We keep getting asked by small power stations and factories for a neutral grounding resistor that can stand outdoors, in a fenced yard, beside a 2,400 V, 60 Hz transformer or generator. It joins the star point to earth so that an earth fault draws about 10 A, give or take 10%, which a relay can see and the machine can survive. I want to build 300 a year. Ideally it carries that fault for as long as it lasts, with the hottest metal no more than 385 K above 40 °C air. Yards are dusty, so allow 31 mm of creepage per kV of system voltage, and a 60 kV impulse level.

It bolts to a concrete pad with four anchors in 15.9 mm holes; we'll pour the pad to suit your spacing. Without cables it has to fit inside 1.1 m each way and stay under 170 kg. It's lifted at four points by vertical slings under a spreader, but assume that two of them take everything. Keep the air intakes 200 mm above the pad, clear of leaves and snow. It needs IP23: nothing of 12.5 mm gets in, nor rain at up to 60° from the vertical.

The customer's 120 mm² neutral cable lands on a NEMA two-hole pad, 14.3 mm holes 44.45 mm apart, reached without opening the box. It may be tugged sideways with 200 N. The earthed end gets its own 70 mm² lead, 13.3 mm over the jacket, so it can be lifted for measuring, and the box needs a separate M10 earth point. A burnt section of the resistor should be replaceable on site with hand tools. We're a general electrical fabricator: machining, welding, sheet work, winding and assembly in house, with regular suppliers for castings, mouldings, ceramics, springs, rubber and plating.

---

**What a lasting 10 A fault asks for**

A fault lifts the star point to 2,400/√3, about 1,390 V. Holding that to 10 A takes 139 ohm and makes 13.9 kW. Ten seconds of it warms 7.1 kg of resistance wire by only about 44 K (139 kJ over 7.1 kg × 0.45 kJ/kg K). The lasting fault therefore sets the wire surface and the air path. The other cases are the 60 kV impulse, 200 N on the terminal, and a lift in which two eyes share 170 kg, or 834 N each.

**Fifteen wound tubes**

Stainless ribbon is the usual choice for large currents. At 10 × 0.5 mm it has 0.146 ohm/m, so 139 ohm takes 950 m, all of it to be held apart. Nichrome wire of 1.8 mm has 0.43 ohm/m and needs 326 m. Its load is 13,800 W / (π × 0.18 × 32,600 cm²), about 0.75 W/cm². Wire of 1.7 mm would have 16% less surface, carry 0.9 W/cm² and come out about 15 K too hot.

The wire goes on 15 grooved cordierite tubes, 82 active turns each at a 6.23 mm lead. Ten tubes at that lead would be some 255 mm longer and make the box about 1,220 mm wide. One row of 15 at 128 mm pitch is almost 1.9 m long, and five tiers would take the terminal to about 1.3 m. Five columns by three tiers fit.

The current runs row by row from the top front to the lower rear. The worst neighbours, such as elements 1 and 10, differ by two thirds of the voltage and lie 60 mm apart (146 mm pitch less 86 mm).

**Hot steel on ceramic that hardly grows**

Each tube is clamped between steatite ends on an M10 rod. Hot, the rod outgrows the ceramics by about 3.6 mm (650 mm × 14.5 × 10⁻⁶ × 385 K). A plain nut would lose its grip, so a nickel-alloy spring, squeezed 11 mm, keeps the stack tight. The terminal bands are drawn shut through smaller springs for the same reason.

The rods hang between two stainless end frames. The right one is bolted fast; the left slides about 4.5 mm past two spacers. Each spacer stands in a slot of the 2.28 mm foot and is 3.04 mm tall, so the bolt never pinches the sheet. Keyholes in the frames let one element lift and shift endwise. Its 730 mm rod passes the 762 mm opening behind a cover.

**Two steps of insulation**

Bolting the frames straight to the box would put the full voltage across the element ends. I stand them on ribbed porcelain posts instead, and tie them by one link to the circuit after element 7. They then sit at 8/15 of 1,390 V, about 740 V, and each step sees roughly half. The frames must never be bonded to the box.

**A box that is its own frame**

A welded angle frame would take about 10 m of angle, 24 kg before its skins, and the welds would burn off zinc. Two galvanised side walls of 2.28 mm, with 76 mm flanges on every edge, serve as posts, feet and roof seats. A floor and two channel rails tie them together with twelve M12 carriage bolts. A bent stainless bracket under each eyebolt takes the lift into the corner flange and the side wall. Taking all 834 N alone, 32.7 mm from its bend, it sees 834 × 32.7 / (60 × 6.35²/6), about 68 MPa. The yield of 304 is about 3 times that, as lifting asks; at 4.76 mm thick the bracket would see 123 MPa and have only 1.7 times. The corner flange alone would see 834 × 32.7 / (76 × 2.28²/6), about 414 MPa, and yield. So a cheek of the bracket is held to the side wall, which takes the moment edgewise, by two M6 screws 24 mm apart. Each carries 834 × 32.7 / 24, about 1,140 N, or 83 MPa on the edge of its hole. The cheek's fold is only 40 mm wide: bearing the whole pull alone, it would see 834 × 32.5 / (40 × 6.35²/6), about 101 MPa, or half the yield. It keeps the 3 times only while the leg at the corner flange bears at least a third of the pull. With a cheek on either side, one bracket serves all four corners.

**Air in, rain out**

Air enters between the legs at front and rear and rises through 407 floor slots, 0.30 m² in all. It leaves by 96 downward louvres and by 0.063 m² of slots under the roof's edge, where the hottest air collects. The roof stands out 25.5 mm at the sides and drops a 25 mm lip. Rain at 60° therefore misses everything down to 25 + 25.5/tan 60°, or 39.7 mm below its top. The lowest side slots end at 39.3 mm. A ridge with 1° of fall each way drains it.

**The neutral through the roof, the earth through the floor**

A terminal standing 177 mm out of a side wall would make the box 1,116 mm wide, and front and rear are removable covers, so the porcelain bushing goes through the roof near the front. The resistor bank is set 57.5 mm to the rear; centred, its top front element would meet the bushing's stud.

A cone ring and garter spring pull the porcelain down with 6 kN: four M6 screws at 1.8 Nm, 1.8/(0.2 × 0.006) = 1,500 N each. The screws press up on the roof directly under the bushing's seat, so the sheet is squeezed and not bent. The earthed end lands on a brass block on a fifth porcelain post, and its lead leaves through an M25 gland.

**How the pieces are made**

At 300 a year, sheet parts are laser-cut or turret-punched and folded, with corner reliefs and one bend radius for the galvanised pans. One louvre tool makes every hood. The 9,000 bands a year justify a blanking die. Bushing and posts are turned green, glazed and fired; the stud's thread and the clamp screws take up the bushing's scatter in length, and the cementing jig that of the posts. Cores are slip-cast and end insulators pressed. The terminal pad is investment-cast brass, brazed to a copper stud. Fasteners, springs, eyebolts, gland, lugs, clips and cable are bought.

**Order of assembly**

1. Cement the threaded inserts into the posts in a jig; bolt the posts to floor and rails; fit the gland.
2. Band, wind and weld each core, then clamp it on its rod.
3. Nut the elements into the right frame, pass the left frame over by its keyholes, and fit links and ground bar.
4. Lower the bank onto its posts, fit the ground terminal, then bolt on the walls.
5. Fit brackets and eave screens. Build the bushing into the roof, then fit the roof with its eyebolts.
6. Connect neutral bar and earth lead, test, and close the covers.

**Check against the brief**

- 10 A within 10%: met, 1,390 V / 140 ohm = 9.9 A cold, and about 4% less hot, or 9.5 A. Wire 5% over its nominal resistance, a usual tolerance, still gives 9.1 A.
- Lasting fault at 385 K rise: not shown yet; my estimate passes by only a few per cent. The hottest wire would come to about 440 °C at 1.7 mm, against 425 °C. To lose those 15 K its load must fall by 8% if it only radiates, (698⁴ − 313⁴) / (713⁴ − 313⁴) = 0.92, and by 4% if only air cools it; at 1.8 mm it falls by 16%. The closer turns and the warm air round them use up part of that. A heat run must settle it, and no continuous rating goes on the nameplate before then. If it comes out too hot, the wire must be thicker and longer.
- Size: met, about 965 × 915 × 1,000 mm; the inner fence stands apart.
- Mass: met, 153 kg, or 156 kg with cables.
- Creepage of 75 mm: met, with about 180 mm on the bushing outside, 95 mm on its shank and 100 mm on a post.
- 60 kV impulse: to be tested. The neutral entry has about 90 mm of air, but the rear elements are 68 mm from their cover and the left frame comes within 50 mm of its wall when hot. These are the weak spots, and they rely on the voltage sharing between steps. That sharing must be worked out before release; if the full impulse can reach them, they too need the 90 mm usual for 60 kV, and so a larger box.
- IP23: the widest opening is 12 mm, so the probe is met; rain is to be tested. The side slots lie only 0.4 mm inside the roof's shadow, less than folding scatters, so the lip must be made deeper.
- Intakes 200 mm up: met, 252 mm.
- Terminal pull of 200 N: met by sum where the porcelain stands on the roof; the cap's seat when hot and the bending of the roof sheet are to be tested. The bushing sees 31 Nm and lifts at about 110 Nm. The cap, drawn down by disc springs at the stud's lower end, sees 10 Nm; one side lifts at 18 Nm cold and about 12 Nm hot, less what its gasket carries, so the hot margin is thin. The gasket's share has to be calculated, and stronger disc springs fitted if under 10 Nm is left.
- Lifting: not shown yet. While the bracket's leg bears at least a third of the pull, there is at most 68 MPa in the bracket, a third of its yield, and the moment is taken by the side wall. A cheek left to bear it alone would see half the yield. Either the leg's share is established, or the bracket becomes 8 mm thick, which brings the cheek alone to 62 MPa; then to be proved by a test lift.
- Anchors, NEMA pad, earth lead and M10 earth point: met, with four 15.9 mm holes at 838 × 774 mm for your concrete, two of 14.3 mm, 44.45 mm apart, in the pad above the roof, a gland for 11 to 17 mm round the 13.3 mm lead, and an M10 stud at the rear.
- Changing an element: to be tried. Elements in its way must come out first.

The sheet gets too hot to touch and the top terminal is live, so the design depends on the fence. That doesn't guard the crew inside it. A second, earthed mesh fence must stand round the box on the pad, beyond arm's reach of both, and stay locked until the machine is dead and the box cool.

Until that fence stands, guarding is missed, and this holds up the release. The fence's height and distance, its gate lock, its footings and the larger pad have to be worked out and agreed with you; the model that follows doesn't have it.

design.py (build123d, millimetres) builds the pieces and their assembly, and ends with product, the parts list, where each made piece names the folder of its shop programs. Its other words: joins: how the copies of a body hold; after: joints that move first; flexible: thin and springy; cables: drawn only; order: each copy with the way it comes from, and how far; along: threaded on before the wire is fixed; in_place: wound, tied or threaded where it sits; yearly: how many are made in a year; spec: the ratings, loads, sizes and flows of such a product; harnesses: wires and cables with their ends, holds and runs, cut to length. Part 1 of 2:

FILE: design.py
"""Outdoor neutral grounding resistor, 1390 V, 10 A, 140 ohm."""
from math import atan2, cos, degrees, hypot, pi, radians, sin, tan

from build123d import *


# Sheet
HEAVY, LIGHT, BEND_R, SEAM, RELIEF = 2.28, 1.52, 2.5, 0.2, 0.5

CLEAR = {3: 3.2, 6: 7, 10: 11, 12: 13.5}  # hole for each bolt size
HEX = {6: (10, 4, 5.2), 10: (16, 6.4, 8.4), 12: (18, 7.5, 10.8)}  # flats, head, nut
WASHER = {6: (6.4, 12, 1.6), 10: (10.5, 20, 2), 12: (13, 24, 2.5)}
WIDE_WASHER, WELD_NUT = (10.5, 30, 2.5), (10, 10, 5)  # ISO 7093 M10, DIN 928 M6
CONICAL = {6: (6.4, 14, 1.5), 12: (13, 29, 3)}  # DIN 6796
SPRING_T, THIN_NUT, MICA_T, MICA_D = 0.5, 5, 1, 32

# Enclosure
WIDTH, DEPTH, HEIGHT, FLANGE = 914, 850, 820, 76
EDGE = FLANGE / 2
CORNER_X, CORNER_Y = WIDTH / 2 - EDGE, DEPTH / 2 - EDGE
ROOF_L, ROOF_W, ROOF_LIP = 965, 914, 25
FALL, LIP_SLIT = 1, (14, 2.5)
RISE = tan(radians(FALL))
RIDGE_Z = HEIGHT + RISE * ROOF_W / 2
WALL_H = RIDGE_Z - HEAVY
ANCHOR_D = 15.9
EARTH_Z, BOLT_Z, SIDE_BOLT_Y, SQUARE, CLINCH_D = 89, 220, 350, 12.7, 8.7
EYE_D, EYE_WIRE, EYE_Z, EYE_SHANK, EYE_TURNS = 54, 12, 26, 30, (40, -20, -20, -20)
EYE_COLLAR = 28
EYE_RING, EYE_CORD = 14, 3  # O-ring in the roof's hole, under a collar that seats on the sheet
BRACKET_W, BRACKET_T, BRACKET_R, BRACKET_TOE, BRACKET_LEG, BRACKET_TAP = 60, 6.35, 6, 20, 30, 18
BRACKET_PITCH, BRACKET_NOTCH = 24, (8, 2)  # of the screws in a cheek; the notch parts the cheeks' bends from the leg's
BACKING = (62, 48, 6.35)
COVER_L, COVER_H, COVER_Z, SCREW_PITCH = 876, 533, 511, 219
RETURN_L, RETURN_W, RETURN_NOTCH = 756, 19, 5  # stiffens a cover's top edge
LOUVRE_L, LOUVRE_W, LOUVRE_H, LOUVRE_GRID = 92, 16, 7, (108, 51, 6, 8)
PLATE_L, PLATE_H, PLATE_T, PLATE_Z, RIVET_PITCH = 76, 48, 0.76, 738, 66

# Floor, rails and eave screens
FLOOR_Z, FLOOR_LIP = 254, 51
NEST, NECK_HOLE = 1.5, 20  # play of one folded pan in another; a hole that clears a carriage bolt's neck
FLOOR_L, FLOOR_W = WIDTH - 2 * HEAVY, DEPTH - 2 * HEAVY - NEST
SLOT, SLOT_PITCH = (76, 10), (80, 14)
SLOT_FIELDS = [((0, 353), (11, 8)), ((0, 57.5), (11, 19)), ((0, -210), (11, 4)), ((200, -315), (6, 11))]
RAIL_YS, RAIL_W, RAIL_H = (-130, 245), 102, 48
RAIL_L, RAIL_Z = FLOOR_L - 2 * HEAVY - NEST, FLOOR_Z - HEAVY
EAVE_H, EAVE_DRIP, EAVE_Z = 39, 15, 798
EAVE_SCREW_Z = WALL_H - RISE * (DEPTH / 2 - HEAVY - BRACKET_T / 2) - HEAVY - BRACKET_T / 2 - BRACKET_TAP

# Outlets, all in the rain shadow of the roof's lip
EAVE_VENT, EAVE_VENT_PITCH, EAVE_VENTS, EAVE_VENT_Z = (12, 28), 15, 50, 800.5
WALL_VENT, WALL_VENT_PITCH, WALL_VENTS, WALL_VENT_DROPS = (86, 11), 92, 4, (17.2, 31.5)  # two rows under each slope

# Standoff insulators
POST_D, POST_ROOT, POST_H, POST_RIBS, POST_GROOVE = 64, 50, 76, 4, 5
INSERT_D, INSERT_L, INSERT_T, INSERT_TAP, INSERT_DRILL = 28, 24, 3, 18, 21
KEY_D, KEY_W, KEY_Z, CEMENT = 25, 4.15, 14, 3
UNDERCUT, UNDERCUT_H = (41, 26), 5
POST_TOP = FLOOR_Z + POST_H + 2 * INSERT_T

# Resistor bank
COLUMNS, TIERS, PITCH, TIER_PITCH = 5, 3, 128, 146
CORE_D, CORE_BORE, CORE_L, CORE_RIB = 82.5, 70, 576, 0.8
WIRE, TURNS, LEAD = 1.8, 84, 6.23  # the first and last turn lie on the bands
BAND_T, BAND_LAND, BAND_OPEN, EAR_GAP, EAR_W, EAR_BOLT, EAR_TIP = 1.21, 8, 12, 5, 20, 53, 61
BAND_Z, SEAT_D = (TURNS / 2 - 1) * LEAD, CORE_D - 2 * BAND_T
LINK_Z, LINK_RISE, LINK_SLOT = BAND_Z + BAND_LAND + EAR_W / 2, EAR_GAP / 2 + BAND_T + WELD_NUT[2], (10, CLEAR[6])
END_T, END_L, END_D, END_BORE, SPIGOT = 10, 34, 36, 10.5, (56, 68, 14)
# Springs: wire, outside, free length, fitted length
ROD_SPRING = (2.5, 16, 37, 26)  # 275 N cold, 170 N when the hot rod has outgrown the ceramics by 3.6
BAND_SPRING = (1.25, 9.25, 16.5, 10.5)  # 60 N cold, 40 N when the hot band has outgrown its seat by 1.4
STACK = CORE_L / 2 + END_L + MICA_T + WASHER[10][2]
TAKE_UP = 6  # free thread behind the spring's nut, for a core's length as fired
FRAME_X = STACK + (HEX[10][2] + ROD_SPRING[3] + 2 * THIN_NUT + TAKE_UP) / 2
FRAME_L, FRAME_H, FRAME_LIP, FRAME_FOOT, FRAME_VENT, ROD_L = 562, 380, 50, 29, 70, 730
KEYHOLE_D, KEYHOLE_RISE = 24, 22
FOOT_SLOT, SPACER_D, SPACER_T = (28, 18), 17, 3.04  # the left frame slides as the hot rods grow
POST_X = FRAME_X + FRAME_FOOT
BANK_X, BANK_Y, BANK_Z = FRAME_X - HEX[10][2] - STACK, sum(RAIL_YS) / 2, POST_TOP + FRAME_H / 2
# The current's way as (column, tier), from the neutral bar at the top front to the ground bar at the far lower corner:
# neighbours differ by 0.67 of the voltage at most
SERIES = [(-1, TIERS - 1), *[(c, t) for t in reversed(range(TIERS)) for c in range(COLUMNS)[::(-1)**t]], (COLUMNS - 1, -1)]
BOND, BOND_BOLT = COLUMNS * TIERS // 2, 16  # the link after this element holds frames and rods at half the voltage
BAR_STEP, BAR_W, BAR_SLOT = 21, 28, 25
NICHROME = 1.09e-3  # ohm mm
OHMS = COLUMNS * TIERS * (TURNS - 2) * hypot(pi * (CORE_D + WIRE), LEAD) * NICHROME / (pi * WIRE**2 / 4)
VOLTS = 1390
WATTS = round(VOLTS**2 / OHMS, -2)

# Entrance bushing
BUSHING_Y, BUSHING_H, BASE_D, BASE_H, TOP_D = -305, 105, 90, 17, 44
SHEDS, SHED_D, SHED_ROOT, SHED_T, SHED_Z, SHED_PITCH = 4, 80, 56, 10, 32, 19
SHANK_D, SHANK_L, BUSHING_BORE, ROOF_HOLE = 50, 125, 15, 53
KEYWAY_W, KEYWAY_R, KEY_PLAY = 9, 21, 1  # takes a tab of the roof
NOTCH_W, NOTCH_R, NOTCH_H = 11, 17, 5  # two take the cap's lugs
GARTER_D, GARTER_WIRE, GARTER_TURNS, GROOVE_Z = 8, 1.4, 64, -26
GASKET_T, RECESS, CUSHION_T = 3, 1.4, 1  # each gasket lies in a recess, and a hard cushion round it stops the squeeze at a fifth
FLANGE_GASKET, FLANGE_CUSHION, CAP_GASKET, CAP_CUSHION = (61, 73), (73, 89), (18, 25), (25, 34)
CLAMP_BORE, CLAMP_D, CLAMP_T, CLAMP_CONE, JACK_R, JACK_L, JACK_COUNT = 52.5, 96, 6.35, 4, 40, 30, 4
CLAMP_Z = GROOVE_Z + GARTER_D * sin(radians(45)) - CLAMP_CONE - (CLAMP_BORE - SHANK_D) / 2
CAP_D, CAP_H, BOSS_D, BOSS_H = 47, 11, 22, 27
PAD_W, PAD_H, PAD_T, PAD_TAPER, PAD_HOLE_Z = 76, 70, 8, (21, 35), 50
NEMA_D, NEMA_PITCH = 14.3, 44.45  # NEMA two-hole pad
STUD_D, STUD_L, STUD_IN, STUD_THREAD, SOCKET_D = 12.7, 291, 18, 50, 12.8
DISC_STACK = (12.2, 25, 6.6)  # four DIN 2093 A25 in series, 8.2 free: 2.8 kN

# Ground terminal and its gland
BLOCK_X, BLOCK_W, BLOCK_H, BLOCK_BORE_X, BLOCK_BORE, BLOCK_TAP_X = (-16, 90), 25.4, 19.05, 68, 15, 45
GROUND_X, GROUND_Y, GLAND_HOLE = BANK_X + LINK_Z + BLOCK_TAP_X, -310, 25.3  # gland hole M25
FERRULE_D, FERRULE_L, SET_SCREW_L = 14.3, 25, 16  # ferrule for 70 mm2

# Outside cables: 120 mm2 to the neutral, 70 mm2 to earth
CABLE_D, LEAD_D, STRAP_REACH, STRAP_W = 29, 13.3, 28, 20
PALM_W, PALM_T, BARREL_D, LEAD_BARREL_D, BARREL_X, BARREL_L = 32, 5, 21, 16.5, 30, 42
SLEEVE_T, SLEEVE_LAP = 1.5, 25

UP = (Align.CENTER, Align.CENTER, Align.MIN)
DOWN = (Align.CENTER, Align.CENTER, Align.MAX)
CUT = Mode.SUBTRACT


def pan(outline, depth, t):
    """A sheet with all its edges folded up, and relieved corners."""
    with BuildPart() as p:
        with BuildSketch():
            Polygon(*outline, align=None)
        extrude(amount=depth)
        fillet(p.edges().group_by(Axis.Z)[0], BEND_R + t)
        offset(amount=-t, openings=p.faces().sort_by(Axis.Z)[-1])
        seam, relief = 2 * (t + SEAM), 2 * (t + BEND_R + RELIEF)
        with Locations(*outline):
            Box(seam, seam, 2 * depth, mode=CUT)
            Box(relief, relief, relief, mode=CUT)
    return p.part


def oblong(length, width):
    return [(x * length / 2, y * width / 2) for x, y in ((-1, -1), (1, -1), (1, 1), (-1, 1))]


def strip(line, width=EAR_W, t=LIGHT, radius=BEND_R):
    """A bent strip whose middle runs through these (y, z)."""
    with BuildPart() as p:
        with BuildSketch(Plane.YZ):
            with BuildLine():
                FilletPolyline(*line, radius=radius + t / 2)
            trace(line_width=t)
        extrude(amount=width / 2, both=True)
    return p.part


def ring(bore, outside, t):
    with BuildPart() as p:
        Cylinder(outside / 2, t, align=UP)
        Hole(bore / 2)
    return p.part


def wall(hand):
    shoulder = WALL_H - RISE * DEPTH / 2
    slopes = {s: Pos(0, WALL_H) * Rot(Z=-s * FALL) for s in (-1, 1)}
    with BuildPart() as p:
        add(pan([(-DEPTH / 2, 0), (DEPTH / 2, 0), (DEPTH / 2, shoulder), (0, WALL_H), (-DEPTH / 2, shoulder)], FLANGE, HEAVY))
        with BuildSketch():  # floor and rail bolts, eave vents
            with Locations([(hand * y, BOLT_Z) for y in (-SIDE_BOLT_Y, *RAIL_YS, SIDE_BOLT_Y)]):
                Rectangle(SQUARE, SQUARE)
            with Locations([at * Pos(s * (k + 0.5) * WALL_VENT_PITCH, -drop) for s, at in slopes.items() for k in range(WALL_VENTS) for drop in WALL_VENT_DROPS]):
                SlotOverall(*WALL_VENT)
            with Locations(bracket_screws()):
                Circle(CLEAR[6] / 2)
        extrude(amount=HEAVY, mode=CUT)
        with BuildSketch(Plane.YZ):  # corner flanges: eave screw, cover nuts, floor bolt, earth bond
            with Locations((EAVE_SCREW_Z, EDGE)):
                Circle(CLEAR[6] / 2)
            with Locations((COVER_Z, EDGE)), GridLocations(SCREW_PITCH, 0, 3, 1):
                Circle(CLINCH_D / 2)
            with Locations((BOLT_Z, EDGE)):
                Rectangle(SQUARE, SQUARE)
            with Locations((EARTH_Z, EDGE)):
                Circle(CLEAR[10] / 2)
        extrude(amount=DEPTH, both=True, mode=CUT)
        for s, slope in slopes.items():
            for at, d in ((Pos(), ANCHOR_D), (slope, CLEAR[12])):  # anchors, eyebolts
                with Locations(at * Pos(s * CORNER_Y, 0, EDGE) * Rot(X=90)):
                    Hole(d / 2, 2 * HEAVY)
    return p.part


def make_left_wall():
    return wall(1)


def make_right_wall():
    return wall(-1)


def roof_pan():
    """The roof upside down, before its ridge is folded."""
    # The seams in the lip, outside the walls, are left unwelded
    with BuildPart() as p:
        add(pan(oblong(ROOF_L, ROOF_W), ROOF_LIP, HEAVY))
        with BuildSketch():
            with GridLocations(2 * CORNER_X, 2 * CORNER_Y, 2, 2):
                Circle(EYE_RING / 2 + EYE_CORD)
            with GridLocations(ROOF_L, 0, 2, 1):
                Rectangle(*LIP_SLIT)
            with Locations((0, BUSHING_Y)):
                Circle(ROOF_HOLE / 2)
                with Locations((0, KEYWAY_R + KEY_PLAY)):
                    Rectangle(KEYWAY_W - KEY_PLAY, KEYWAY_W, align=(Align.CENTER, Align.MIN), mode=CUT)
        extrude(amount=ROOF_LIP, mode=CUT)
    return p.part


def make_roof():
    front, rear = roof_pan().split(Plane.XZ, Keep.BOTH)
    with BuildPart() as p:
        add([front, rear.rotate(Axis.X, 2 * FALL)])
    return p.part


def hood():
    """The room under one louvre, open toward -y."""
    with BuildPart() as p:
        with BuildSketch(Plane.XZ):
            Trapezoid(LOUVRE_L, LOUVRE_H, 45, align=(Align.CENTER, Align.MIN))
        extrude(amount=LOUVRE_W / 2, both=True)
        split(bisect_by=Plane((0, LOUVRE_W / 2, 0), z_dir=(0, LOUVRE_H, LOUVRE_W)), keep=Keep.BOTTOM)
    return p.part


def make_rear_cover():
    # Like the front cover
    with BuildPart() as p:
        with Locations((0, -RETURN_NOTCH / 2)):
            Box(COVER_L, COVER_H - RETURN_NOTCH, LIGHT, align=UP)
        top = (COVER_H - LIGHT) / 2
        add(strip([(0, LIGHT / 2), (top, LIGHT / 2), (top, LIGHT - RETURN_W)], RETURN_L))
        with GridLocations(2 * CORNER_X, SCREW_PITCH, 2, 3):
            Hole(CLEAR[6] / 2)
        for level, mode in ((LIGHT, Mode.ADD), (0, CUT)):
            louvre = hood()
            with Locations((0, 0, level)), GridLocations(*LOUVRE_GRID):
                add(louvre, mode=mode)
    return p.part


def make_front_cover():
    with BuildPart() as p:
        add(make_rear_cover())
        with Locations((0, PLATE_Z - COVER_Z)), GridLocations(RIVET_PITCH, 0, 2, 1):
            Hole(CLEAR[3] / 2)
    return p.part


def make_nameplate():
    with BuildPart() as p:
        with BuildSketch():
            RectangleRounded(PLATE_L, PLATE_H, 1.5)
        extrude(amount=PLATE_T)
        with GridLocations(RIVET_PITCH, 0, 2, 1):
            Hole(CLEAR[3] / 2)
    return p.part


POSTS = [(x, y) for y in RAIL_YS for x in (-POST_X, POST_X)] + [(GROUND_X, GROUND_Y)]


def make_floor_screen():
    """Built flanges up, so its x runs against the product's."""
    with BuildPart() as p:
        add(pan(oblong(FLOOR_L, FLOOR_W), FLOOR_LIP, HEAVY))
        with BuildSketch():
            for middle, count in SLOT_FIELDS:
                with Locations(middle), GridLocations(*SLOT_PITCH, *count):
                    SlotOverall(*SLOT)
            with Locations([(-x, y) for x, y in POSTS]):
                Circle(CLEAR[10] / 2)
            with Locations((BLOCK_BORE_X - GROUND_X, GROUND_Y)):
                Circle(GLAND_HOLE / 2)
        extrude(amount=HEAVY, mode=CUT)
        for plane, places in ((Plane.XZ, (-CORNER_X, CORNER_X)), (Plane.YZ, (-SIDE_BOLT_Y, *RAIL_YS, SIDE_BOLT_Y))):
            with BuildSketch(plane):
                with Locations([(u, FLOOR_Z - BOLT_Z) for u in places]):
                    Circle(NECK_HOLE / 2)
            extrude(amount=WIDTH, both=True, mode=CUT)
    return p.part


def make_base_rail():
    with BuildPart() as p:
        add(pan(oblong(RAIL_L, RAIL_W), RAIL_H, HEAVY))
        with GridLocations(2 * POST_X, 0, 2, 1):
            Hole(CLEAR[10] / 2)
        with Locations(Plane.YZ * Pos(0, RAIL_Z - BOLT_Z)):
            Hole(CLEAR[12] / 2)
    return p.part


def make_eave_screen():
    """Its lower edge stands out over the cover as a drip."""
    bottom = (LIGHT - EAVE_H) / 2
    with BuildPart() as p:
        add(strip([(EAVE_H / 2, LIGHT / 2), (bottom, LIGHT / 2), (bottom, EAVE_DRIP)], COVER_L))
        with BuildSketch():
            with Locations((0, EAVE_VENT_Z - EAVE_Z)), GridLocations(EAVE_VENT_PITCH, 0, EAVE_VENTS, 1):
                Rectangle(*EAVE_VENT)
            with Locations((0, EAVE_SCREW_Z - EAVE_Z)), GridLocations(2 * CORNER_X, 0, 2, 1):
                Circle(CLEAR[6] / 2)
        extrude(amount=LIGHT, mode=CUT)
    return p.part


def bracket_line(leg=BRACKET_LEG):
    knee = Vector((DEPTH / 2 - HEAVY - BRACKET_T / 2) / cos(radians(FALL)) + RISE * (2 * HEAVY + BRACKET_T / 2) - CORNER_Y, BRACKET_T / 2)
    return [Vector(-BRACKET_TOE, BRACKET_T / 2), knee, knee + Vector(0, leg).rotate(Axis.Z, -FALL)]


def bracket_tap():
    middle = bracket_line(BRACKET_TAP)[-1]
    return Pos(0, middle.X, middle.Y) * Rot(X=-90 - FALL) * Pos(Z=BRACKET_T / 2)


def bracket_screws():
    """Where the screws of two eye brackets sit on a side wall, with x along the wall and y up."""
    drop = 2 * HEAVY + BRACKET_T / 2 + BRACKET_TAP
    return [Pos(0, RIDGE_Z) * Rot(Z=-s * FALL) * Pos(s * CORNER_Y + k * BRACKET_PITCH / 2, -drop) for s in (-1, 1) for k in (-1, 1)]


def make_eye_bracket():
    """Takes an eyebolt's pull into the side wall and its corner flange, and is the nut of their screws.

    It has a cheek on either side, so that one bracket serves all corners."""
    cheek, end = EDGE - HEAVY - BRACKET_T / 2, BRACKET_T / 2 + BRACKET_LEG
    with BuildPart() as p:
        add(strip(bracket_line(), BRACKET_W, BRACKET_T, BRACKET_R))
        with Locations((-BRACKET_W / 2, -BRACKET_TOE), (BRACKET_W / 2, -BRACKET_TOE)):
            Box(2 * BRACKET_NOTCH[0], 4 * BRACKET_TOE + 2 * BRACKET_NOTCH[1], 4 * BRACKET_T, mode=CUT)
        add(Rot(Z=90) * strip([(-cheek, end), (-cheek, BRACKET_T / 2), (cheek, BRACKET_T / 2), (cheek, end)], 2 * BRACKET_TOE, BRACKET_T, BRACKET_R))
        with Locations(Plane.YZ * Pos(0, BRACKET_T / 2 + BRACKET_TAP)), GridLocations(BRACKET_PITCH, 0, 2, 1):
            Hole(6 / 2)
        Hole(CLEAR[12] / 2)
        with Locations(bracket_tap()):
            Hole(6 / 2)
    return p.part


def make_backing_plate():
    """Stiffens the floor under the ground terminal."""
    with BuildPart() as p:
        with BuildSketch():
            RectangleRounded(*BACKING[:2], 3)
        extrude(amount=BACKING[2])
        Hole(CLEAR[10] / 2)
    return p.part


def pocket():
    """The room for an insert and its cement; the oval undercut keys the cement against pull and turning."""
    with BuildPart() as p:
        Cylinder(INSERT_D / 2 + CEMENT, INSERT_L + CEMENT, align=DOWN)
        with BuildSketch(Plane.XY.offset(-INSERT_L - CEMENT)):
            SlotOverall(*UNDERCUT)
        extrude(amount=UNDERCUT_H)
    return p.part


def make_standoff():
    with BuildPart() as p:
        with BuildSketch(Plane.XZ) as s:
            Rectangle(POST_D / 2, POST_H, align=(Align.MIN, Align.CENTER))
            with Locations((POST_D / 2, 0)), GridLocations(0, (POST_H + 2 * POST_GROOVE) / POST_RIBS, 1, POST_RIBS - 1):
                SlotOverall(POST_D - POST_ROOT, 2 * POST_GROOVE, mode=CUT)
            fillet(s.vertices().group_by(Axis.X)[-1], 1.5)
        revolve()
        add([turn * Pos(Z=POST_H / 2) * pocket() for turn in (Rot(), FLIP)], mode=CUT)
    return p.part


def insert_blank():
    with BuildPart() as p:
        with Locations((0, 0, INSERT_T)):
            Cylinder(INSERT_D / 2, INSERT_T + INSERT_L, align=DOWN)  # knurled, drawn plain
        add(Pos(Z=-KEY_Z) * ring(KEY_D, INSERT_D, KEY_W), mode=CUT)  # keys into the cement
    return p.part


def make_standoff_insert():
    with BuildPart() as p:
        add(insert_blank())
        with Locations((0, 0, INSERT_T)):
            Hole(10 / 2, INSERT_TAP)
            Hole(8.5 / 2, INSERT_DRILL)
    return p.part


def make_cement():
    with BuildPart() as p:
        add(pocket())
        add(insert_blank(), mode=CUT)
    return p.part


def make_end_frame():
    with BuildPart() as p:
        Box(FRAME_L, FRAME_H, FRAME_LIP, align=UP)
        fillet(p.edges().filter_by(Axis.X).group_by(Axis.Z)[0], BEND_R + HEAVY)
        offset(amount=-HEAVY, openings=[*p.faces().filter_by(Axis.X), p.faces().sort_by(Axis.Z)[-1]])
        with BuildSketch():
            with GridLocations(PITCH, TIER_PITCH, COLUMNS, TIERS):  # an element lifts, shifts its inner nuts through one keyhole and swings out
                SlotCenterPoint((0, KEYHOLE_RISE / 2), (0, 0), CLEAR[10])
                with Locations((0, KEYHOLE_RISE)):
                    Circle(KEYHOLE_D / 2)
            with GridLocations(PITCH, TIER_PITCH, COLUMNS - 1, TIERS - 1):
                Circle(FRAME_VENT / 2)
            with Locations((PITCH / 2, -LINK_RISE - BOND_BOLT)):
                Circle(CLEAR[6] / 2)
        extrude(amount=HEAVY, mode=CUT)
        with BuildSketch(Plane.XZ):  # feet; the upper pair takes the hoist
            with Locations([(y - BANK_Y, FRAME_FOOT) for y in RAIL_YS]):
                SlotOverall(*FOOT_SLOT, rotation=90)
        extrude(amount=FRAME_H, both=True, mode=CUT)
    return p.part


def make_slide_spacer():
    return ring(CLEAR[10] - 0.5, SPACER_D, SPACER_T)


def make_core():
    with BuildPart() as p:
        Cylinder(CORE_D / 2 + CORE_RIB, 2 * BAND_Z)
        with BuildSketch(Plane.XZ):  # the groove that keeps the hot turns apart
            with Locations((CORE_D / 2, 0)):
                Polygon((0, -0.6), (1, -1.2), (1, 1.2), (0, 0.6), align=None)
        groove = sweep(path=Edge.make_helix(LEAD, LEAD, CORE_D / 2), is_frenet=True, mode=Mode.PRIVATE)
        with Locations([(0, 0, (k - TURNS / 2) * LEAD) for k in range(TURNS)]):
            add(groove, mode=CUT)
        Cylinder(SEAT_D / 2, CORE_L)  # seats that bring the bands flush
        Hole(CORE_BORE / 2)
    return p.part


def make_winding():
    with BuildPart() as p:
        with BuildLine() as coil:
            for k in range(TURNS):
                Helix(LEAD, LEAD, (CORE_D + WIRE) / 2, center=(0, 0, (k - TURNS / 2) * LEAD))
        with BuildSketch(Plane(coil.wire() @ 0, z_dir=coil.wire() % 0)):
            Circle(WIRE / 2)
        sweep(path=coil.wire(), is_frenet=True)
    return p.part


def band_line():
    """The inner face of one half of a terminal band: ring, short flat, bend, ear."""
    r, a = SEAT_D / 2, radians(BAND_OPEN)
    knee = (r * cos(a) + (r * sin(a) - EAR_GAP / 2) * sin(a) / cos(a), EAR_GAP / 2)
    with BuildLine(mode=Mode.PRIVATE) as line:
        arc = CenterArc((0, 0), r, 180, BAND_OPEN - 180)
        FilletPolyline(arc @ 1, knee, (EAR_TIP, EAR_GAP / 2), radius=2 * BAND_T)
    return line.wire()


def make_terminal_band():
    with BuildPart() as p:
        with BuildSketch():
            with BuildLine():
                offset(band_line(), BAND_T, side=Side.LEFT)
            make_face()
            mirror(about=Plane.XZ)
        extrude(amount=BAND_LAND + EAR_W, dir=(0, 0, 1))
        with Locations((EAR_TIP, 0)):  # no ears on the land where the wire is welded
            Box(EAR_TIP, (SEAT_D + BAND_T) * sin(radians(BAND_OPEN)), BAND_LAND, align=UP, mode=CUT)
        with Locations(Plane.XZ * Pos(EAR_BOLT, LINK_Z - BAND_Z)):
            Hole(CLEAR[6] / 2)
    return p.part


def make_link(pitch=PITCH):
    span = pitch - 2 * EAR_BOLT
    with BuildPart() as p:
        with BuildSketch():
            RectangleRounded(span + EAR_W, EAR_W, 2)
            with GridLocations(span, 0, 2, 1):
                SlotOverall(*LINK_SLOT, mode=CUT)
        extrude(amount=LIGHT)
    return p.part


def make_tier_link():
    return make_link(TIER_PITCH)


def bond_line():
    reach = FRAME_X - BANK_X - LINK_Z - LIGHT / 2
    return [(EAR_W / 2, LIGHT / 2), (reach, LIGHT / 2), (reach, BOND_BOLT + EAR_W / 2)]


def make_bond_link():
    with BuildPart() as p:
        add([make_link(), strip(bond_line())])
        with Locations(Plane.XZ * Pos(0, BOND_BOLT)):
            Hole(CLEAR[6] / 2)
    return p.part


def neutral_arm():
    """Where the neutral bar's arm starts, seen from its bolt on the bank, and how far it runs to the bushing's stud."""
    stud = BAR_SEATS[0].inverse() * STUD_SEAT
    return Pos(X=-stud.position.X) * stud, stud.position.X


def neutral_line():
    end = (neutral_arm()[0] * Pos(Z=LIGHT / 2)).position
    return [(-EAR_W / 2, LIGHT / 2), (BAR_STEP, LIGHT / 2), (BAR_STEP, end.Z - RISE * (end.Y - BAR_STEP)), (end.Y, end.Z)]


def arm_outline():
    reach = neutral_arm()[1]
    with BuildSketch(mode=Mode.PRIVATE) as s:
        with Locations((-EAR_W / 2, 0)):
            RectangleRounded(reach + BAR_SLOT / 2 + EAR_W, BAR_W, 2, align=(Align.MIN, Align.CENTER))
        with Locations((reach, 0)):
            SlotOverall(BAR_SLOT, CLEAR[12], mode=CUT)
    return s.sketch


def make_neutral_bar():
    with BuildPart() as p:
        add(strip(neutral_line()))
        extrude(neutral_arm()[0] * arm_outline(), LIGHT)
        with BuildSketch():
            SlotOverall(*LINK_SLOT, rotation=90)
        extrude(amount=LIGHT, mode=CUT)
    return p.part


def ground_line():
    bolt = (BAR_SEATS[1].inverse() * BAR_BOLT * Pos(Z=-LIGHT / 2)).position
    return [(-EAR_W / 2, LIGHT / 2), (BAR_STEP, LIGHT / 2), (BAR_STEP, bolt.Z), (bolt.Y - EAR_W / 2, bolt.Z)]


def make_ground_bar():
    line = ground_line()
    with BuildPart() as p:
        add(strip(line))
        with BuildSketch(*[Pos(0, y + EAR_W / 2, z) for y, z in (line[0], line[-1])]):
            SlotOverall(*LINK_SLOT, rotation=90)
        extrude(amount=LIGHT, both=True, mode=CUT)
    return p.part


def make_end_insulator():
    with BuildPart() as p:
        Cylinder(CORE_D / 2, END_T, align=UP)
        Cylinder(END_D / 2, END_L, align=UP)
        add(FLIP * ring(*SPIGOT))
        rims = p.edges().filter_by(GeomType.CIRCLE).group_by(Axis.Z)
        fillet(rims[0] + rims[2] + rims[3], 2)
        Hole(END_BORE / 2)
    return p.part


def make_bushing():
    top_shed = SHED_Z + (SHEDS - 1) * SHED_PITCH
    with BuildPart() as p:
        with BuildSketch(Plane.XZ) as s:
            outline = [(0, 0), (BASE_D / 2, 0), (BASE_D / 2, BASE_H), (SHED_ROOT / 2, BASE_H)]
            for z in range(SHED_Z, top_shed + 1, SHED_PITCH):
                under, over = z - SHED_T / 2, z + SHED_T / 2
                outline += [(SHED_ROOT / 2, under), (SHED_D / 2, under), (SHED_D / 2, over - 1), (SHED_ROOT / 2, over)]
            Polygon(*outline[:-1], (TOP_D / 2, BUSHING_H - 2), (TOP_D / 2, BUSHING_H), (0, BUSHING_H), align=None)
            fillet(s.vertices().filter_by_position(Axis.Y, BASE_H, top_shed + SHED_T / 2), 4.2)
            Rectangle(SHANK_D / 2, SHANK_L, align=(Align.MIN, Align.MAX))
            fillet(s.vertices().group_by(Axis.Y)[0].sort_by(Axis.X)[-1], 5)
            with Locations((SHANK_D / 2, GROOVE_Z)):  # takes the garter spring
                Circle(GARTER_D / 2, mode=CUT)
        revolve()
        add([ring(SHANK_D, FLANGE_CUSHION[0], RECESS), Pos(Z=BUSHING_H - RECESS) * ring(BUSHING_BORE, CAP_CUSHION[0], RECESS)], mode=CUT)
        Hole(BUSHING_BORE / 2)
        with Locations((0, KEYWAY_R)):
            Box(KEYWAY_W, KEYWAY_W, SHANK_L, align=(Align.CENTER, Align.MIN, Align.MAX), mode=CUT)
        with Locations((0, 0, BUSHING_H)), PolarLocations(NOTCH_R, 2):
            Box(TOP_D, NOTCH_W, NOTCH_H, align=(Align.MIN, Align.CENTER, Align.MAX), mode=CUT)
    return p.part


def make_flange_gasket():
    return ring(*FLANGE_GASKET, GASKET_T)


def make_flange_cushion():
    return ring(*FLANGE_CUSHION, CUSHION_T)


def make_cap_gasket():
    return ring(*CAP_GASKET, GASKET_T)


def make_cap_cushion():
    return ring(*CAP_CUSHION, CUSHION_T)


def make_mica_washer():
    return ring(12.5, MICA_D, MICA_T)


def make_clamp_ring():
    """Its cone presses the garter spring into the shank's groove, all round; 1.8 Nm on each screw gives 6 kN."""
    with BuildPart() as p:
        add(ring(CLAMP_BORE, CLAMP_D, CLAMP_T))
        chamfer(p.edges().group_by(Axis.Z)[0].sort_by(SortBy.RADIUS)[0], CLAMP_CONE)
        with PolarLocations(JACK_R, JACK_COUNT):
            Hole(6 / 2)
    return p.part


def pad_casting():
    with BuildPart() as p:
        Cylinder(CAP_D / 2, CAP_H, align=UP)
        Cylinder(BOSS_D / 2, BOSS_H, align=UP)
        fillet(p.edges().filter_by(GeomType.CIRCLE).filter_by_position(Axis.Z, CAP_H, BOSS_H), 2)
        with BuildSketch(Plane.XZ) as s:
            half = [(BOSS_D / 2 - 2, PAD_TAPER[0]), (PAD_W / 2, PAD_TAPER[1]), (PAD_W / 2, PAD_H)]
            Polygon(*half, *[(-x, z) for x, z in reversed(half)], align=None)
            fillet(s.vertices().filter_by_position(Axis.Y, PAD_TAPER[1], PAD_H), 7)
        extrude(amount=PAD_T / 2, both=True)
        with PolarLocations(TOP_D / 2, 2):  # lugs
            Box(TOP_D / 2 - NOTCH_R - KEY_PLAY, NOTCH_W - KEY_PLAY, NOTCH_H, align=(Align.MAX, Align.CENTER, Align.MAX))
    return p.part


def make_terminal_pad():
    with BuildPart() as p:
        add(pad_casting())
        Hole(SOCKET_D / 2, STUD_IN)
        with Locations(Plane.XZ * Pos(0, PAD_HOLE_Z)), GridLocations(NEMA_PITCH, 0, 2, 1):
            Hole(NEMA_D / 2)
    return p.part


def make_bushing_stud():
    with BuildPart() as p:
        Cylinder(12 / 2, STUD_L, align=DOWN)
        chamfer(p.edges().filter_by(GeomType.CIRCLE), 1)
        Cylinder(STUD_D / 2, STUD_L - STUD_THREAD, align=DOWN)
    return p.part


def make_ground_terminal():
    with BuildPart() as p:
        with Locations((sum(BLOCK_X) / 2, 0)):
            Box(BLOCK_X[1] - BLOCK_X[0], BLOCK_W, BLOCK_H, align=UP)
        for x, d in ((0, CLEAR[10]), (BLOCK_BORE_X, BLOCK_BORE)):  # standoff, earth lead
            with Locations((x, 0)):
                Hole(d / 2)
        with Locations(Plane.XZ * Pos(BLOCK_TAP_X, BLOCK_H / 2)):
            Hole(6 / 2)  # ground bar
        with Locations(Plane.YZ * Pos(0, BLOCK_H / 2, BLOCK_X[1])):
            Hole(10 / 2, BLOCK_X[1] - BLOCK_BORE_X)  # set screw
    return p.part


# Bought parts
def hexagon(flats, height):
    with BuildPart() as p:
        Cylinder(flats * 0.58, height, align=UP)
        chamfer(p.edges().filter_by(GeomType.CIRCLE), flats * 0.06)
        with BuildSketch():
            RegularPolygon(flats / 2, 6, major_radius=False)
        extrude(amount=height, mode=Mode.INTERSECT)
    return p.part


def make_bolt(d, length):
    with BuildPart() as p:
        add(hexagon(*HEX[d][:2]))
        Cylinder(d / 2, length, align=DOWN)
    return p.part


def make_nut(d, size=None):
    with BuildPart() as p:
        add(hexagon(*size or HEX[d][::2]))
        Hole(d / 2)
    return p.part


def make_spring(wire, outside, free, fitted):
    return ring(outside - 2 * wire, outside, fitted)


def make_garter():
    # The hooks at its ends are left off
    steps = 12 * GARTER_TURNS
    with BuildPart() as p:
        with BuildLine() as coil:
            Spline(*[(Rot(Z=360 * k / steps) * Pos(X=SHANK_D / 2) * Rot(Y=30 * k) * Pos(X=(GARTER_D - GARTER_WIRE) / 2)).position for k in range(steps)])
        with BuildSketch(Plane(coil.wire() @ 0, z_dir=coil.wire() % 0)):
            Circle(GARTER_WIRE / 2)
        sweep(path=Wire([coil.edge().trim(k / GARTER_TURNS, (k + 1) / GARTER_TURNS) for k in range(GARTER_TURNS)]), is_frenet=True)
    return p.part


def make_carriage_bolt():
    with BuildPart() as p:
        with BuildSketch(Plane.XZ):
            with BuildLine():
                Polyline((0, 6.5), (0, 0), (13.5, 0), (13.5, 1))
                TangentArc((0, 6.5), (13.5, 1), tangent=(1, 0))
            make_face()
        revolve()
        Box(12.2, 12.2, 3.5, align=DOWN)
        Cylinder(12 / 2, 25, align=DOWN)
    return p.part


def make_eyebolt():
    with BuildPart() as p:
        with Locations(Plane.XZ * Pos(0, EYE_Z)):
            Torus((EYE_D - EYE_WIRE) / 2, EYE_WIRE / 2)
        Cone(EYE_COLLAR / 2, 10, 8, align=UP)
        split(bisect_by=Plane.XY)
        Cylinder(12 / 2, EYE_SHANK, align=DOWN)
    return p.part


def make_clinch_nut():
    with BuildPart() as p:
        Cylinder(11 / 2, 4, align=UP)
        Cylinder(CLINCH_D / 2, 0.9, align=DOWN)
        Hole(6 / 2)
    return p.part


def make_weld_nut():
    with BuildPart() as p:
        Box(*WELD_NUT, align=UP)
        Hole(6 / 2)
    return p.part


def make_rivet():
    grip = PLATE_T + LIGHT
    with BuildPart() as p:
        with Locations((0, 0, -1)):
            Sphere(2.8)
        split(bisect_by=Plane.XY)
        Cylinder(3 / 2, grip / 2, align=DOWN)
        mirror(about=Plane.XY.offset(-grip / 2))
    return p.part


def make_set_screw():
    with BuildPart() as p:
        Cylinder(10 / 2, SET_SCREW_L, align=DOWN)
        with BuildSketch():
            RegularPolygon(5 / 2, 6, major_radius=False)
        extrude(amount=-6, mode=CUT)
    return p.part


def make_gland():
    with BuildPart() as p:
        Cylinder(28 / 2, 26, align=UP)
        fillet(p.edges().sort_by(Axis.Z)[-1], 4)
        add([hexagon(30, 5), Pos(Z=10) * hexagon(30, 10)])
        Cylinder(25 / 2, 9, align=DOWN)
        Hole(LEAD_D / 2)
    return p.part


def make_strap():
    """One-hole cable strap with a pressed rib; the screw is at the origin."""
    r = CABLE_D / 2
    with BuildPart() as p:
        with BuildSketch(Plane.XZ):
            with BuildLine():
                FilletPolyline((10, 0), (r - STRAP_REACH, 0), (r - STRAP_REACH, r), radius=4)
                CenterArc((-STRAP_REACH, r), r, 0, 205)
                offset(amount=LIGHT, side=Side.RIGHT)
            make_face()
        extrude(amount=STRAP_W / 2, both=True)
        with BuildSketch(Plane.XY.offset(r)):
            with Locations((r + LIGHT - STRAP_REACH, 0)):
                Ellipse(1.4, 4)
        revolve(axis=Axis((-STRAP_REACH, 0, r), (0, -1, 0)), revolution_arc=190)
        Hole(CLEAR[6] / 2)
    return p.part


def make_lug(hole, count, width, barrel):
    """Compression lug; the hole next to the barrel is at the origin."""
    length = (count - 1) * NEMA_PITCH
    with BuildPart() as p:
        with Locations((-length / 2, 0)):
            Box(length + PALM_W, width, PALM_T, align=UP)
            with GridLocations(NEMA_PITCH, 0, count, 1):
                Hole(hole / 2)
        with BuildSketch(Plane.YZ * Pos(0, PALM_T / 2, PALM_W / 2)):
            Rectangle(width, PALM_T)
        with BuildSketch(Plane.YZ * Pos(0, barrel / 2, BARREL_X)):
            Circle(barrel / 2)
        loft()
        extrude(p.faces().sort_by(Axis.X)[-1], BARREL_L)  # the barrel with its conductor, without the crimp's dents
    return p.part


def make_sleeve():
    """Shrunk onto a lug's barrel and the cable's jacket; the barrel's mouth is at the origin."""
    barrel, jacket = BARREL_D / 2, CABLE_D / 2
    with BuildPart() as p:
        with BuildSketch(Plane.XZ):
            Polygon((barrel - 0.3, -BARREL_L), (barrel + SLEEVE_T, -BARREL_L), (barrel + SLEEVE_T, -10), (jacket + SLEEVE_T, -1),
                    (jacket + SLEEVE_T, SLEEVE_LAP), (jacket, SLEEVE_LAP), (jacket, 0), (barrel - 0.3, 0), align=None)
        revolve()
    return p.part


def mouth(lug, barrel):
    return lug * Location(Plane.YZ) * Pos(0, barrel / 2, BARREL_X + BARREL_L)


# Places. Each has its z pointing out of the face that a head, nut or washer sits on.
FLIP, HALF_TURN = Rot(Y=180), Rot(Z=180)
FRONT = Location(Plane.XZ.offset(DEPTH / 2))
REAR = HALF_TURN * FRONT
RIGHT = Location(Plane.YZ.offset(WIDTH / 2))
LEFT = HALF_TURN * RIGHT
SCREWS = [face * Pos(x, COVER_Z + k * SCREW_PITCH) for face in (FRONT, REAR) for x in (CORNER_X, -CORNER_X) for k in (-1, 0, 1)]
STRAPS = [at * Pos(Z=LIGHT) for at in SCREWS[:2]]
SCREW_SEATS = [at * Pos(Z=LIGHT) for at in STRAPS + SCREWS[2:]]
CARRIAGE = [(face * Pos(x, BOLT_Z), 2 * HEAVY + NEST / 2) for face in (FRONT, REAR) for x in (-CORNER_X, CORNER_X)]
CARRIAGE += [(face * Pos(hand * y, BOLT_Z), 2 * HEAVY + (y in RAIL_YS) * (HEAVY + NEST / 2))
             for face, hand in ((LEFT, -1), (RIGHT, 1)) for y in (-SIDE_BOLT_Y, *RAIL_YS, SIDE_BOLT_Y)]
CARRIAGE_BACKS = [at * FLIP * Pos(Z=grip) for at, grip in CARRIAGE]
SLOPE = Pos(Z=RIDGE_Z) * Rot(X=FALL)
EYES = [Pos(X=x) * turn * SLOPE * Pos(Y=-CORNER_Y) for x in (-CORNER_X, CORNER_X) for turn in (Rot(), HALF_TURN)]
BRACKETS = [at * Rot(X=180) * Pos(Z=2 * HEAVY) for at in EYES]
EYE_BACKS = [at * Pos(Z=BRACKET_T) for at in BRACKETS]
BRACKET_SCREWS = [face * at for face in (LEFT, RIGHT) for at in bracket_screws()]
EAVE_SCREWS = [face * Pos(x, EAVE_SCREW_Z, LIGHT) for face in (FRONT, REAR) for x in (-CORNER_X, CORNER_X)]
EARTH = REAR * Pos(-CORNER_X, EARTH_Z)  # the enclosure's own earth stud
STANDOFFS = [Pos(x, y, (FLOOR_Z + POST_TOP) / 2) for x, y in POSTS]
INSERTS = [at * turn * Pos(Z=POST_H / 2) for at in STANDOFFS for turn in (Rot(), FLIP)]
GROUND_FOOT = Pos(GROUND_X, GROUND_Y, RAIL_Z) * FLIP
POST_FEET = [Pos(x, y, RAIL_Z - HEAVY) * FLIP for x, y in POSTS[:4]] + [GROUND_FOOT * Pos(Z=BACKING[2])]
SLIDES = [Pos(-POST_X, y, POST_TOP) for y in RAIL_YS]
POST_HEADS = [Pos(x, y, POST_TOP + (SPACER_T if x < 0 else HEAVY) + WIDE_WASHER[2]) for x, y in POSTS[:4]]

BANK = Pos(0, BANK_Y, BANK_Z) * Location(Plane.YZ)
CELLS = [BANK * Pos((c - (COLUMNS - 1) / 2) * PITCH, (t - (TIERS - 1) / 2) * TIER_PITCH, BANK_X) for c, t in SERIES]
ELEMENTS = CELLS[1:-1]
ROD_ENDS = [at * turn for at in ELEMENTS for turn in (Rot(), FLIP)]
FIXED_ENDS, SPRUNG_ENDS = ROD_ENDS[::2], ROD_ENDS[1::2]
FRAME_SEATS = [Pos(X=-BANK_X) * at * Pos(Z=FRAME_X + HEAVY) for at in ROD_ENDS]


def facing(k, other):
    """Element k with x toward its neighbour in the series, and z toward the end where they are linked."""
    angle = degrees(atan2(SERIES[other][1] - SERIES[k][1], SERIES[other][0] - SERIES[k][0]))
    return CELLS[k] * Rot(Z=angle) * Rot(X=180 * max(k, other))


PAIRS = [(k, k + step * (-1)**k) for k in range(1, len(ELEMENTS) + 1) for step in (-1, 1)]
BANDS = [facing(*pair) for pair in PAIRS]
# Each bolt runs into a weld nut and draws its band shut through a spring; the link is clamped on that nut by a second one, which locks the bolt.
EARS = [facing(k, other) * Pos(EAR_BOLT, 0, LINK_Z) * Rot(X=90 * (k - other)) for k, other in PAIRS]
EAR_FACE, LINK_SEAT = Pos(Z=EAR_GAP / 2 + BAND_T), Pos(Z=LINK_RISE)
NEUTRAL_EAR, GROUND_EAR = 1, len(EARS) - 2


def link_after(k, pitch):
    return facing(k, k + 1) * Pos(pitch / 2, 0, LINK_Z) * Rot(X=-90) * LINK_SEAT

LINKS = [link_after(k, PITCH) for k in range(len(ELEMENTS)) if k % COLUMNS and k != BOND]
TIER_LINKS = [link_after(k * COLUMNS, TIER_PITCH) for k in range(1, TIERS)]
BOND_LINK = link_after(BOND, PITCH) * HALF_TURN
BOND_HEAD = BANK * Pos(PITCH / 2, -LINK_RISE - BOND_BOLT, FRAME_X + HEAVY)
BOND_BACK = BOND_HEAD * FLIP * Pos(Z=HEAVY + LIGHT)
BAR_SEATS = [EARS[k] * LINK_SEAT * Rot(Z=-90) for k in (NEUTRAL_EAR, GROUND_EAR)]

BUSHING = SLOPE * Pos(0, BUSHING_Y, CUSHION_T)
CAP = BUSHING * Pos(Z=BUSHING_H + CUSHION_T)
CLAMP = BUSHING * Pos(Z=CLAMP_Z) * Rot(Z=45)
JACKS = [CLAMP * at * FLIP for at in PolarLocations(JACK_R, JACK_COUNT)]
TAIL = BUSHING * Rot(X=180) * Pos(Z=SHANK_L)
STUD_SEAT = TAIL * Pos(Z=MICA_T + WASHER[12][2] + DISC_STACK[2] + HEX[12][2])
PAD_FACE = CAP * Pos(NEMA_PITCH / 2, -PAD_T / 2, PAD_HOLE_Z) * Rot(X=90)
GROUND = Pos(GROUND_X, GROUND_Y, POST_TOP) * HALF_TURN
BAR_BOLT = GROUND * Pos(BLOCK_TAP_X, BLOCK_W / 2 + LIGHT, BLOCK_H / 2) * Rot(X=-90)
FERRULE = GROUND * Pos(BLOCK_BORE_X - (BLOCK_BORE - FERRULE_D) / 2, 0, (BLOCK_H - FERRULE_L) / 2)
GLAND = Pos(GROUND_X - BLOCK_BORE_X, GROUND_Y, FLOOR_Z)
NEUTRAL_LUGS = [PAD_FACE * Rot(Z=-4), Pos(100, -530) * Rot(Z=8) * Rot(Y=-12) * Pos(PALM_W / 2, 0)]
EARTH_LUG = Pos(450, -470, 142) * Rot(Z=165) * Rot(X=-90)

if __name__ == "__main__":
    nut = {d: make_nut(d) for d in HEX}
    washer = {d: ring(*WASHER[d]) for d in HEX}
    wave, conical = ring(*WASHER[10][:2], SPRING_T), {d: ring(*size) for d, size in CONICAL.items()}  # drawn pressed flat
    on_washer = {d: Pos(Z=WASHER[d][2]) for d in HEX}
    on_spring, on_conical = Pos(Z=SPRING_T), {d: Pos(Z=size[2]) for d, size in CONICAL.items()}
    m6x16, m6x35, m10x20, m10x35 = make_bolt(6, 16), make_bolt(6, 35), make_bolt(10, 20), make_bolt(10, 35)
    rod_spring, band_spring, thin_nut = make_spring(*ROD_SPRING), make_spring(*BAND_SPRING), make_nut(10, (HEX[10][0], THIN_NUT))
    rail, eave, frame, standoff = make_base_rail(), make_eave_screen(), make_end_frame(), make_standoff()
    insert, cement, mica, end = make_standoff_insert(), make_cement(), make_mica_washer(), make_end_insulator()
    core, winding, band, link, weld_nut = make_core(), make_winding(), make_terminal_band(), make_link(), make_weld_nut()
    carriage, eyebolt, clinch, rod = make_carriage_bolt(), make_eyebolt(), make_clinch_nut(), Cylinder(10 / 2, ROD_L, align=DOWN)
    assembly = Compound(children=[
        LEFT * FLIP * make_left_wall(),  # Left wall-1
        RIGHT * FLIP * make_right_wall(),  # Right wall-1
        Pos(Z=FLOOR_Z) * FLIP * make_floor_screen(),  # Floor screen-1
        *[Pos(0, y, RAIL_Z) * FLIP * rail for y in RAIL_YS],  # Base rail
        *[at * carriage for at, _ in CARRIAGE],  # Carriage bolt
        *[at * conical[12] for at in CARRIAGE_BACKS],  # Carriage spring washer
        *[at * on_conical[12] * nut[12] for at in CARRIAGE_BACKS],  # Carriage nut
        *[at * make_eye_bracket() for at in BRACKETS],  # Eye bracket
        *[at * washer[6] for at in BRACKET_SCREWS],  # Bracket washer
        *[at * on_washer[6] * m6x16 for at in BRACKET_SCREWS],  # Bracket screw
        *[face * Pos(Y=EAVE_Z) * eave for face in (FRONT, REAR)],  # Eave screen
        *[at * washer[6] for at in EAVE_SCREWS],  # Eave washer
        *[at * on_washer[6] * m6x16 for at in EAVE_SCREWS],  # Eave screw
        SLOPE * FLIP * make_roof(),  # Roof-1
        *[at * Pos(Z=-HEAVY / 2) * Torus((EYE_RING + EYE_CORD) / 2, EYE_CORD / 2) for at in EYES],  # Eye gasket
        *[at * Rot(Z=turn) * eyebolt for at, turn in zip(EYES, EYE_TURNS)],  # Eyebolt
        *[at * conical[12] for at in EYE_BACKS],  # Eye spring washer
        *[at * on_conical[12] * nut[12] for at in EYE_BACKS],  # Eye nut
        FRONT * Pos(Y=COVER_Z) * make_front_cover(),  # Front cover-1
        REAR * Pos(Y=COVER_Z) * make_rear_cover(),  # Rear cover-1
        *[at * FLIP * Pos(Z=HEAVY) * clinch for at in SCREWS],  # Clinch nut
        *[at * washer[6] for at in SCREW_SEATS],  # Cover washer
        *[at * on_washer[6] * m6x16 for at in SCREW_SEATS],  # Cover screw
        FRONT * Pos(0, PLATE_Z, LIGHT) * make_nameplate(),  # Nameplate-1
        *[FRONT * Pos(s * RIVET_PITCH / 2, PLATE_Z, LIGHT + PLATE_T) * make_rivet() for s in (-1, 1)],  # Rivet
        EARTH * FLIP * Pos(Z=HEAVY) * m10x35,  # Earth stud-1
        *[EARTH * Pos(Z=k * (SPRING_T + HEX[10][2])) * wave for k in (0, 1)],  # Earth spring washer
        *[EARTH * Pos(Z=k * (SPRING_T + HEX[10][2])) * on_spring * nut[10] for k in (0, 1)],  # Earth nut
        GROUND_FOOT * make_backing_plate(),  # Backing plate-1
        *[at * standoff for at in STANDOFFS],  # Standoff insulator
        *[at * insert for at in INSERTS],  # Standoff insert
        *[at * cement for at in INSERTS],  # Cement
        *[at * wave for at in POST_FEET + POST_HEADS],  # Standoff spring washer
        *[at * on_spring * m10x20 for at in POST_FEET + POST_HEADS],  # Standoff bolt
        *[BANK * turn * Pos(Z=FRAME_X) * frame for turn in (Rot(), FLIP)],  # End frame
        *[at * make_slide_spacer() for at in SLIDES],  # Slide spacer
        *[at * FLIP * ring(*WIDE_WASHER) for at in POST_HEADS],  # Foot washer
        *[at * core for at in ELEMENTS],  # Element core
        *[at * winding for at in ELEMENTS],  # Resistance wire
        *[at * Pos(Z=BAND_Z) * band for at in BANDS],  # Terminal band
        *[at * link for at in LINKS],  # Link
        *[at * make_tier_link() for at in TIER_LINKS],  # Tier link
        BOND_LINK * make_bond_link(),  # Bond link-1
        BOND_HEAD * m6x16,  # Bond bolt-1
        BOND_BACK * conical[6],  # Bond spring washer-1
        BOND_BACK * on_conical[6] * nut[6],  # Bond nut-1
        BAR_SEATS[0] * make_neutral_bar(),  # Neutral bar-1
        BAR_SEATS[1] * make_ground_bar(),  # Ground bar-1
        *[at * EAR_FACE * weld_nut for at in EARS],  # Weld nut
        *[at * FLIP * EAR_FACE * band_spring for at in EARS],  # Band spring
        *[at * FLIP * EAR_FACE * Pos(Z=BAND_SPRING[3]) * m6x35 for at in EARS],  # Band bolt
        *[at * LINK_SEAT * Pos(Z=LIGHT) * conical[6] for at in EARS],  # Band spring washer
        *[at * LINK_SEAT * Pos(Z=LIGHT) * on_conical[6] * nut[6] for at in EARS],  # Band nut
        *[at * Pos(Z=ROD_L / 2 - BANK_X) * rod for at in ELEMENTS],  # Tie rod
        *[at * Pos(Z=CORE_L / 2) * end for at in ROD_ENDS],  # End insulator
        *[at * Pos(Z=CORE_L / 2 + END_L) * mica for at in ROD_ENDS],  # Mica washer
        *[at * Pos(Z=STACK) * FLIP * washer[10] for at in ROD_ENDS],  # Rod washer
        *[at * Pos(Z=STACK) * nut[10] for at in FIXED_ENDS],  # Rod nut
        *[at * Pos(Z=STACK) * rod_spring for at in SPRUNG_ENDS],  # Rod spring
        *[at * Pos(Z=STACK + ROD_SPRING[3]) * thin_nut for at in SPRUNG_ENDS],  # Setting nut
        *[at * FLIP * Pos(Z=HEAVY) * thin_nut for at in FRAME_SEATS[1::2]],  # Back nut
        *[at * nut[10] for at in FRAME_SEATS],  # Frame nut
        BUSHING * make_bushing(),  # Bushing-1
        BUSHING * Pos(Z=(RECESS - CUSHION_T - GASKET_T) / 2) * make_flange_gasket(),  # Flange gasket-1
        BUSHING * FLIP * make_flange_cushion(),  # Flange cushion-1
        CAP * Pos(Z=-(RECESS + CUSHION_T + GASKET_T) / 2) * make_cap_gasket(),  # Cap gasket-1
        CAP * FLIP * make_cap_cushion(),  # Cap cushion-1
        CLAMP * make_clamp_ring(),  # Clamp ring-1
        BUSHING * Pos(Z=GROOVE_Z) * make_garter(),  # Garter spring-1
        *[at * Pos(Z=JACK_L + CLAMP_Z + CUSHION_T + HEAVY) * make_bolt(6, JACK_L) for at in JACKS],  # Clamp screw
        *[at * nut[6] for at in JACKS],  # Clamp lock nut
        CAP * make_terminal_pad(),  # Terminal pad-1
        CAP * Pos(Z=STUD_IN) * make_bushing_stud(),  # Bushing stud-1
        TAIL * mica,  # Mica washer-31
        TAIL * Pos(Z=MICA_T) * washer[12],  # Stud washer-1
        TAIL * Pos(Z=MICA_T) * on_washer[12] * ring(*DISC_STACK),  # Stud disc springs-1
        STUD_SEAT * Pos(Z=LIGHT) * conical[12],  # Stud spring washer-1
        *[STUD_SEAT * at * nut[12] for at in (FLIP, Pos(Z=LIGHT) * on_conical[12])],  # Stud nut
        GROUND * make_ground_terminal(),  # Ground terminal-1
        GROUND * Pos(Z=BLOCK_H) * wave,  # Terminal spring washer-1
        GROUND * Pos(Z=BLOCK_H) * on_spring * m10x35,  # Terminal bolt-1
        FERRULE * Pos(FERRULE_D / 2 + SET_SCREW_L, 0, FERRULE_L / 2) * Rot(Y=90) * make_set_screw(),  # Set screw-1
        FERRULE * Cylinder(FERRULE_D / 2, FERRULE_L, align=UP),  # Ferrule-1
        BAR_BOLT * conical[6],  # Jumper spring washer-1
        BAR_BOLT * on_conical[6] * m6x16,  # Jumper bolt-1
        GLAND * FLIP * Pos(Z=HEAVY) * make_gland(),  # Gland-1
        GLAND * make_nut(25, (30, 4)),  # Gland nut-1
        *[at * make_strap() for at in STRAPS],  # Cable strap
        *[at * make_lug(13, 1, PALM_W, BARREL_D) for at in NEUTRAL_LUGS],  # Neutral lug
        *[mouth(at, BARREL_D) * make_sleeve() for at in NEUTRAL_LUGS],  # Shrink sleeve
        EARTH_LUG * make_lug(NEMA_D, 2, 25, LEAD_BARREL_D),  # Earth lug-1
        PAD_FACE * Pos(Z=PALM_T) * washer[12],  # Pad washer-1
        PAD_FACE * Pos(Z=PALM_T) * on_washer[12] * make_bolt(12, 35),  # Pad bolt-1
        PAD_FACE * FLIP * Pos(Z=PAD_T) * conical[12],  # Pad spring washer-1
        PAD_FACE * FLIP * Pos(Z=PAD_T) * on_conical[12] * nut[12],  # Pad nut-1
    ])


MADE = {
    ("galvanised steel DX51D", "zinc steel"): ["Left wall", "Right wall", "Roof", "Front cover", "Rear cover", "Floor screen", "Base rail", "Eave screen"],
    ("stainless steel 304", "stainless steel"): ["End frame", "Terminal band", "Link", "Tier link", "Bond link", "Neutral bar", "Ground bar",
                                                 "Clamp ring", "Eye bracket", "Backing plate", "Slide spacer"],
    ("porcelain", "#b9c2d6 glaze"): ["Bushing", "Standoff insulator"],
    ("ceramic C410", "porcelain"): ["Element core"],
    ("ceramic steatite", "porcelain"): ["End insulator"],
    ("nichrome", "stainless steel"): ["Resistance wire"],
    ("free-cutting steel 11SMnPb30", "zinc steel"): ["Standoff insert"],
    ("cement", "grey plastic"): ["Cement"],
    ("mica sheet", "#b8a888 plastic"): ["Mica washer"],
    ("silicone", "black rubber"): ["Flange gasket", "Cap gasket"],
    ("aramid paper", "grey plastic"): ["Flange cushion", "Cap cushion"],
    ("brass CC754S", "tin"): ["Terminal pad"],
    ("brass C360", "tin"): ["Ground terminal"],
    ("copper ETP", "silver"): ["Bushing stud"],
    ("aluminium 5052-H32", "black anodised"): ["Nameplate"],
}
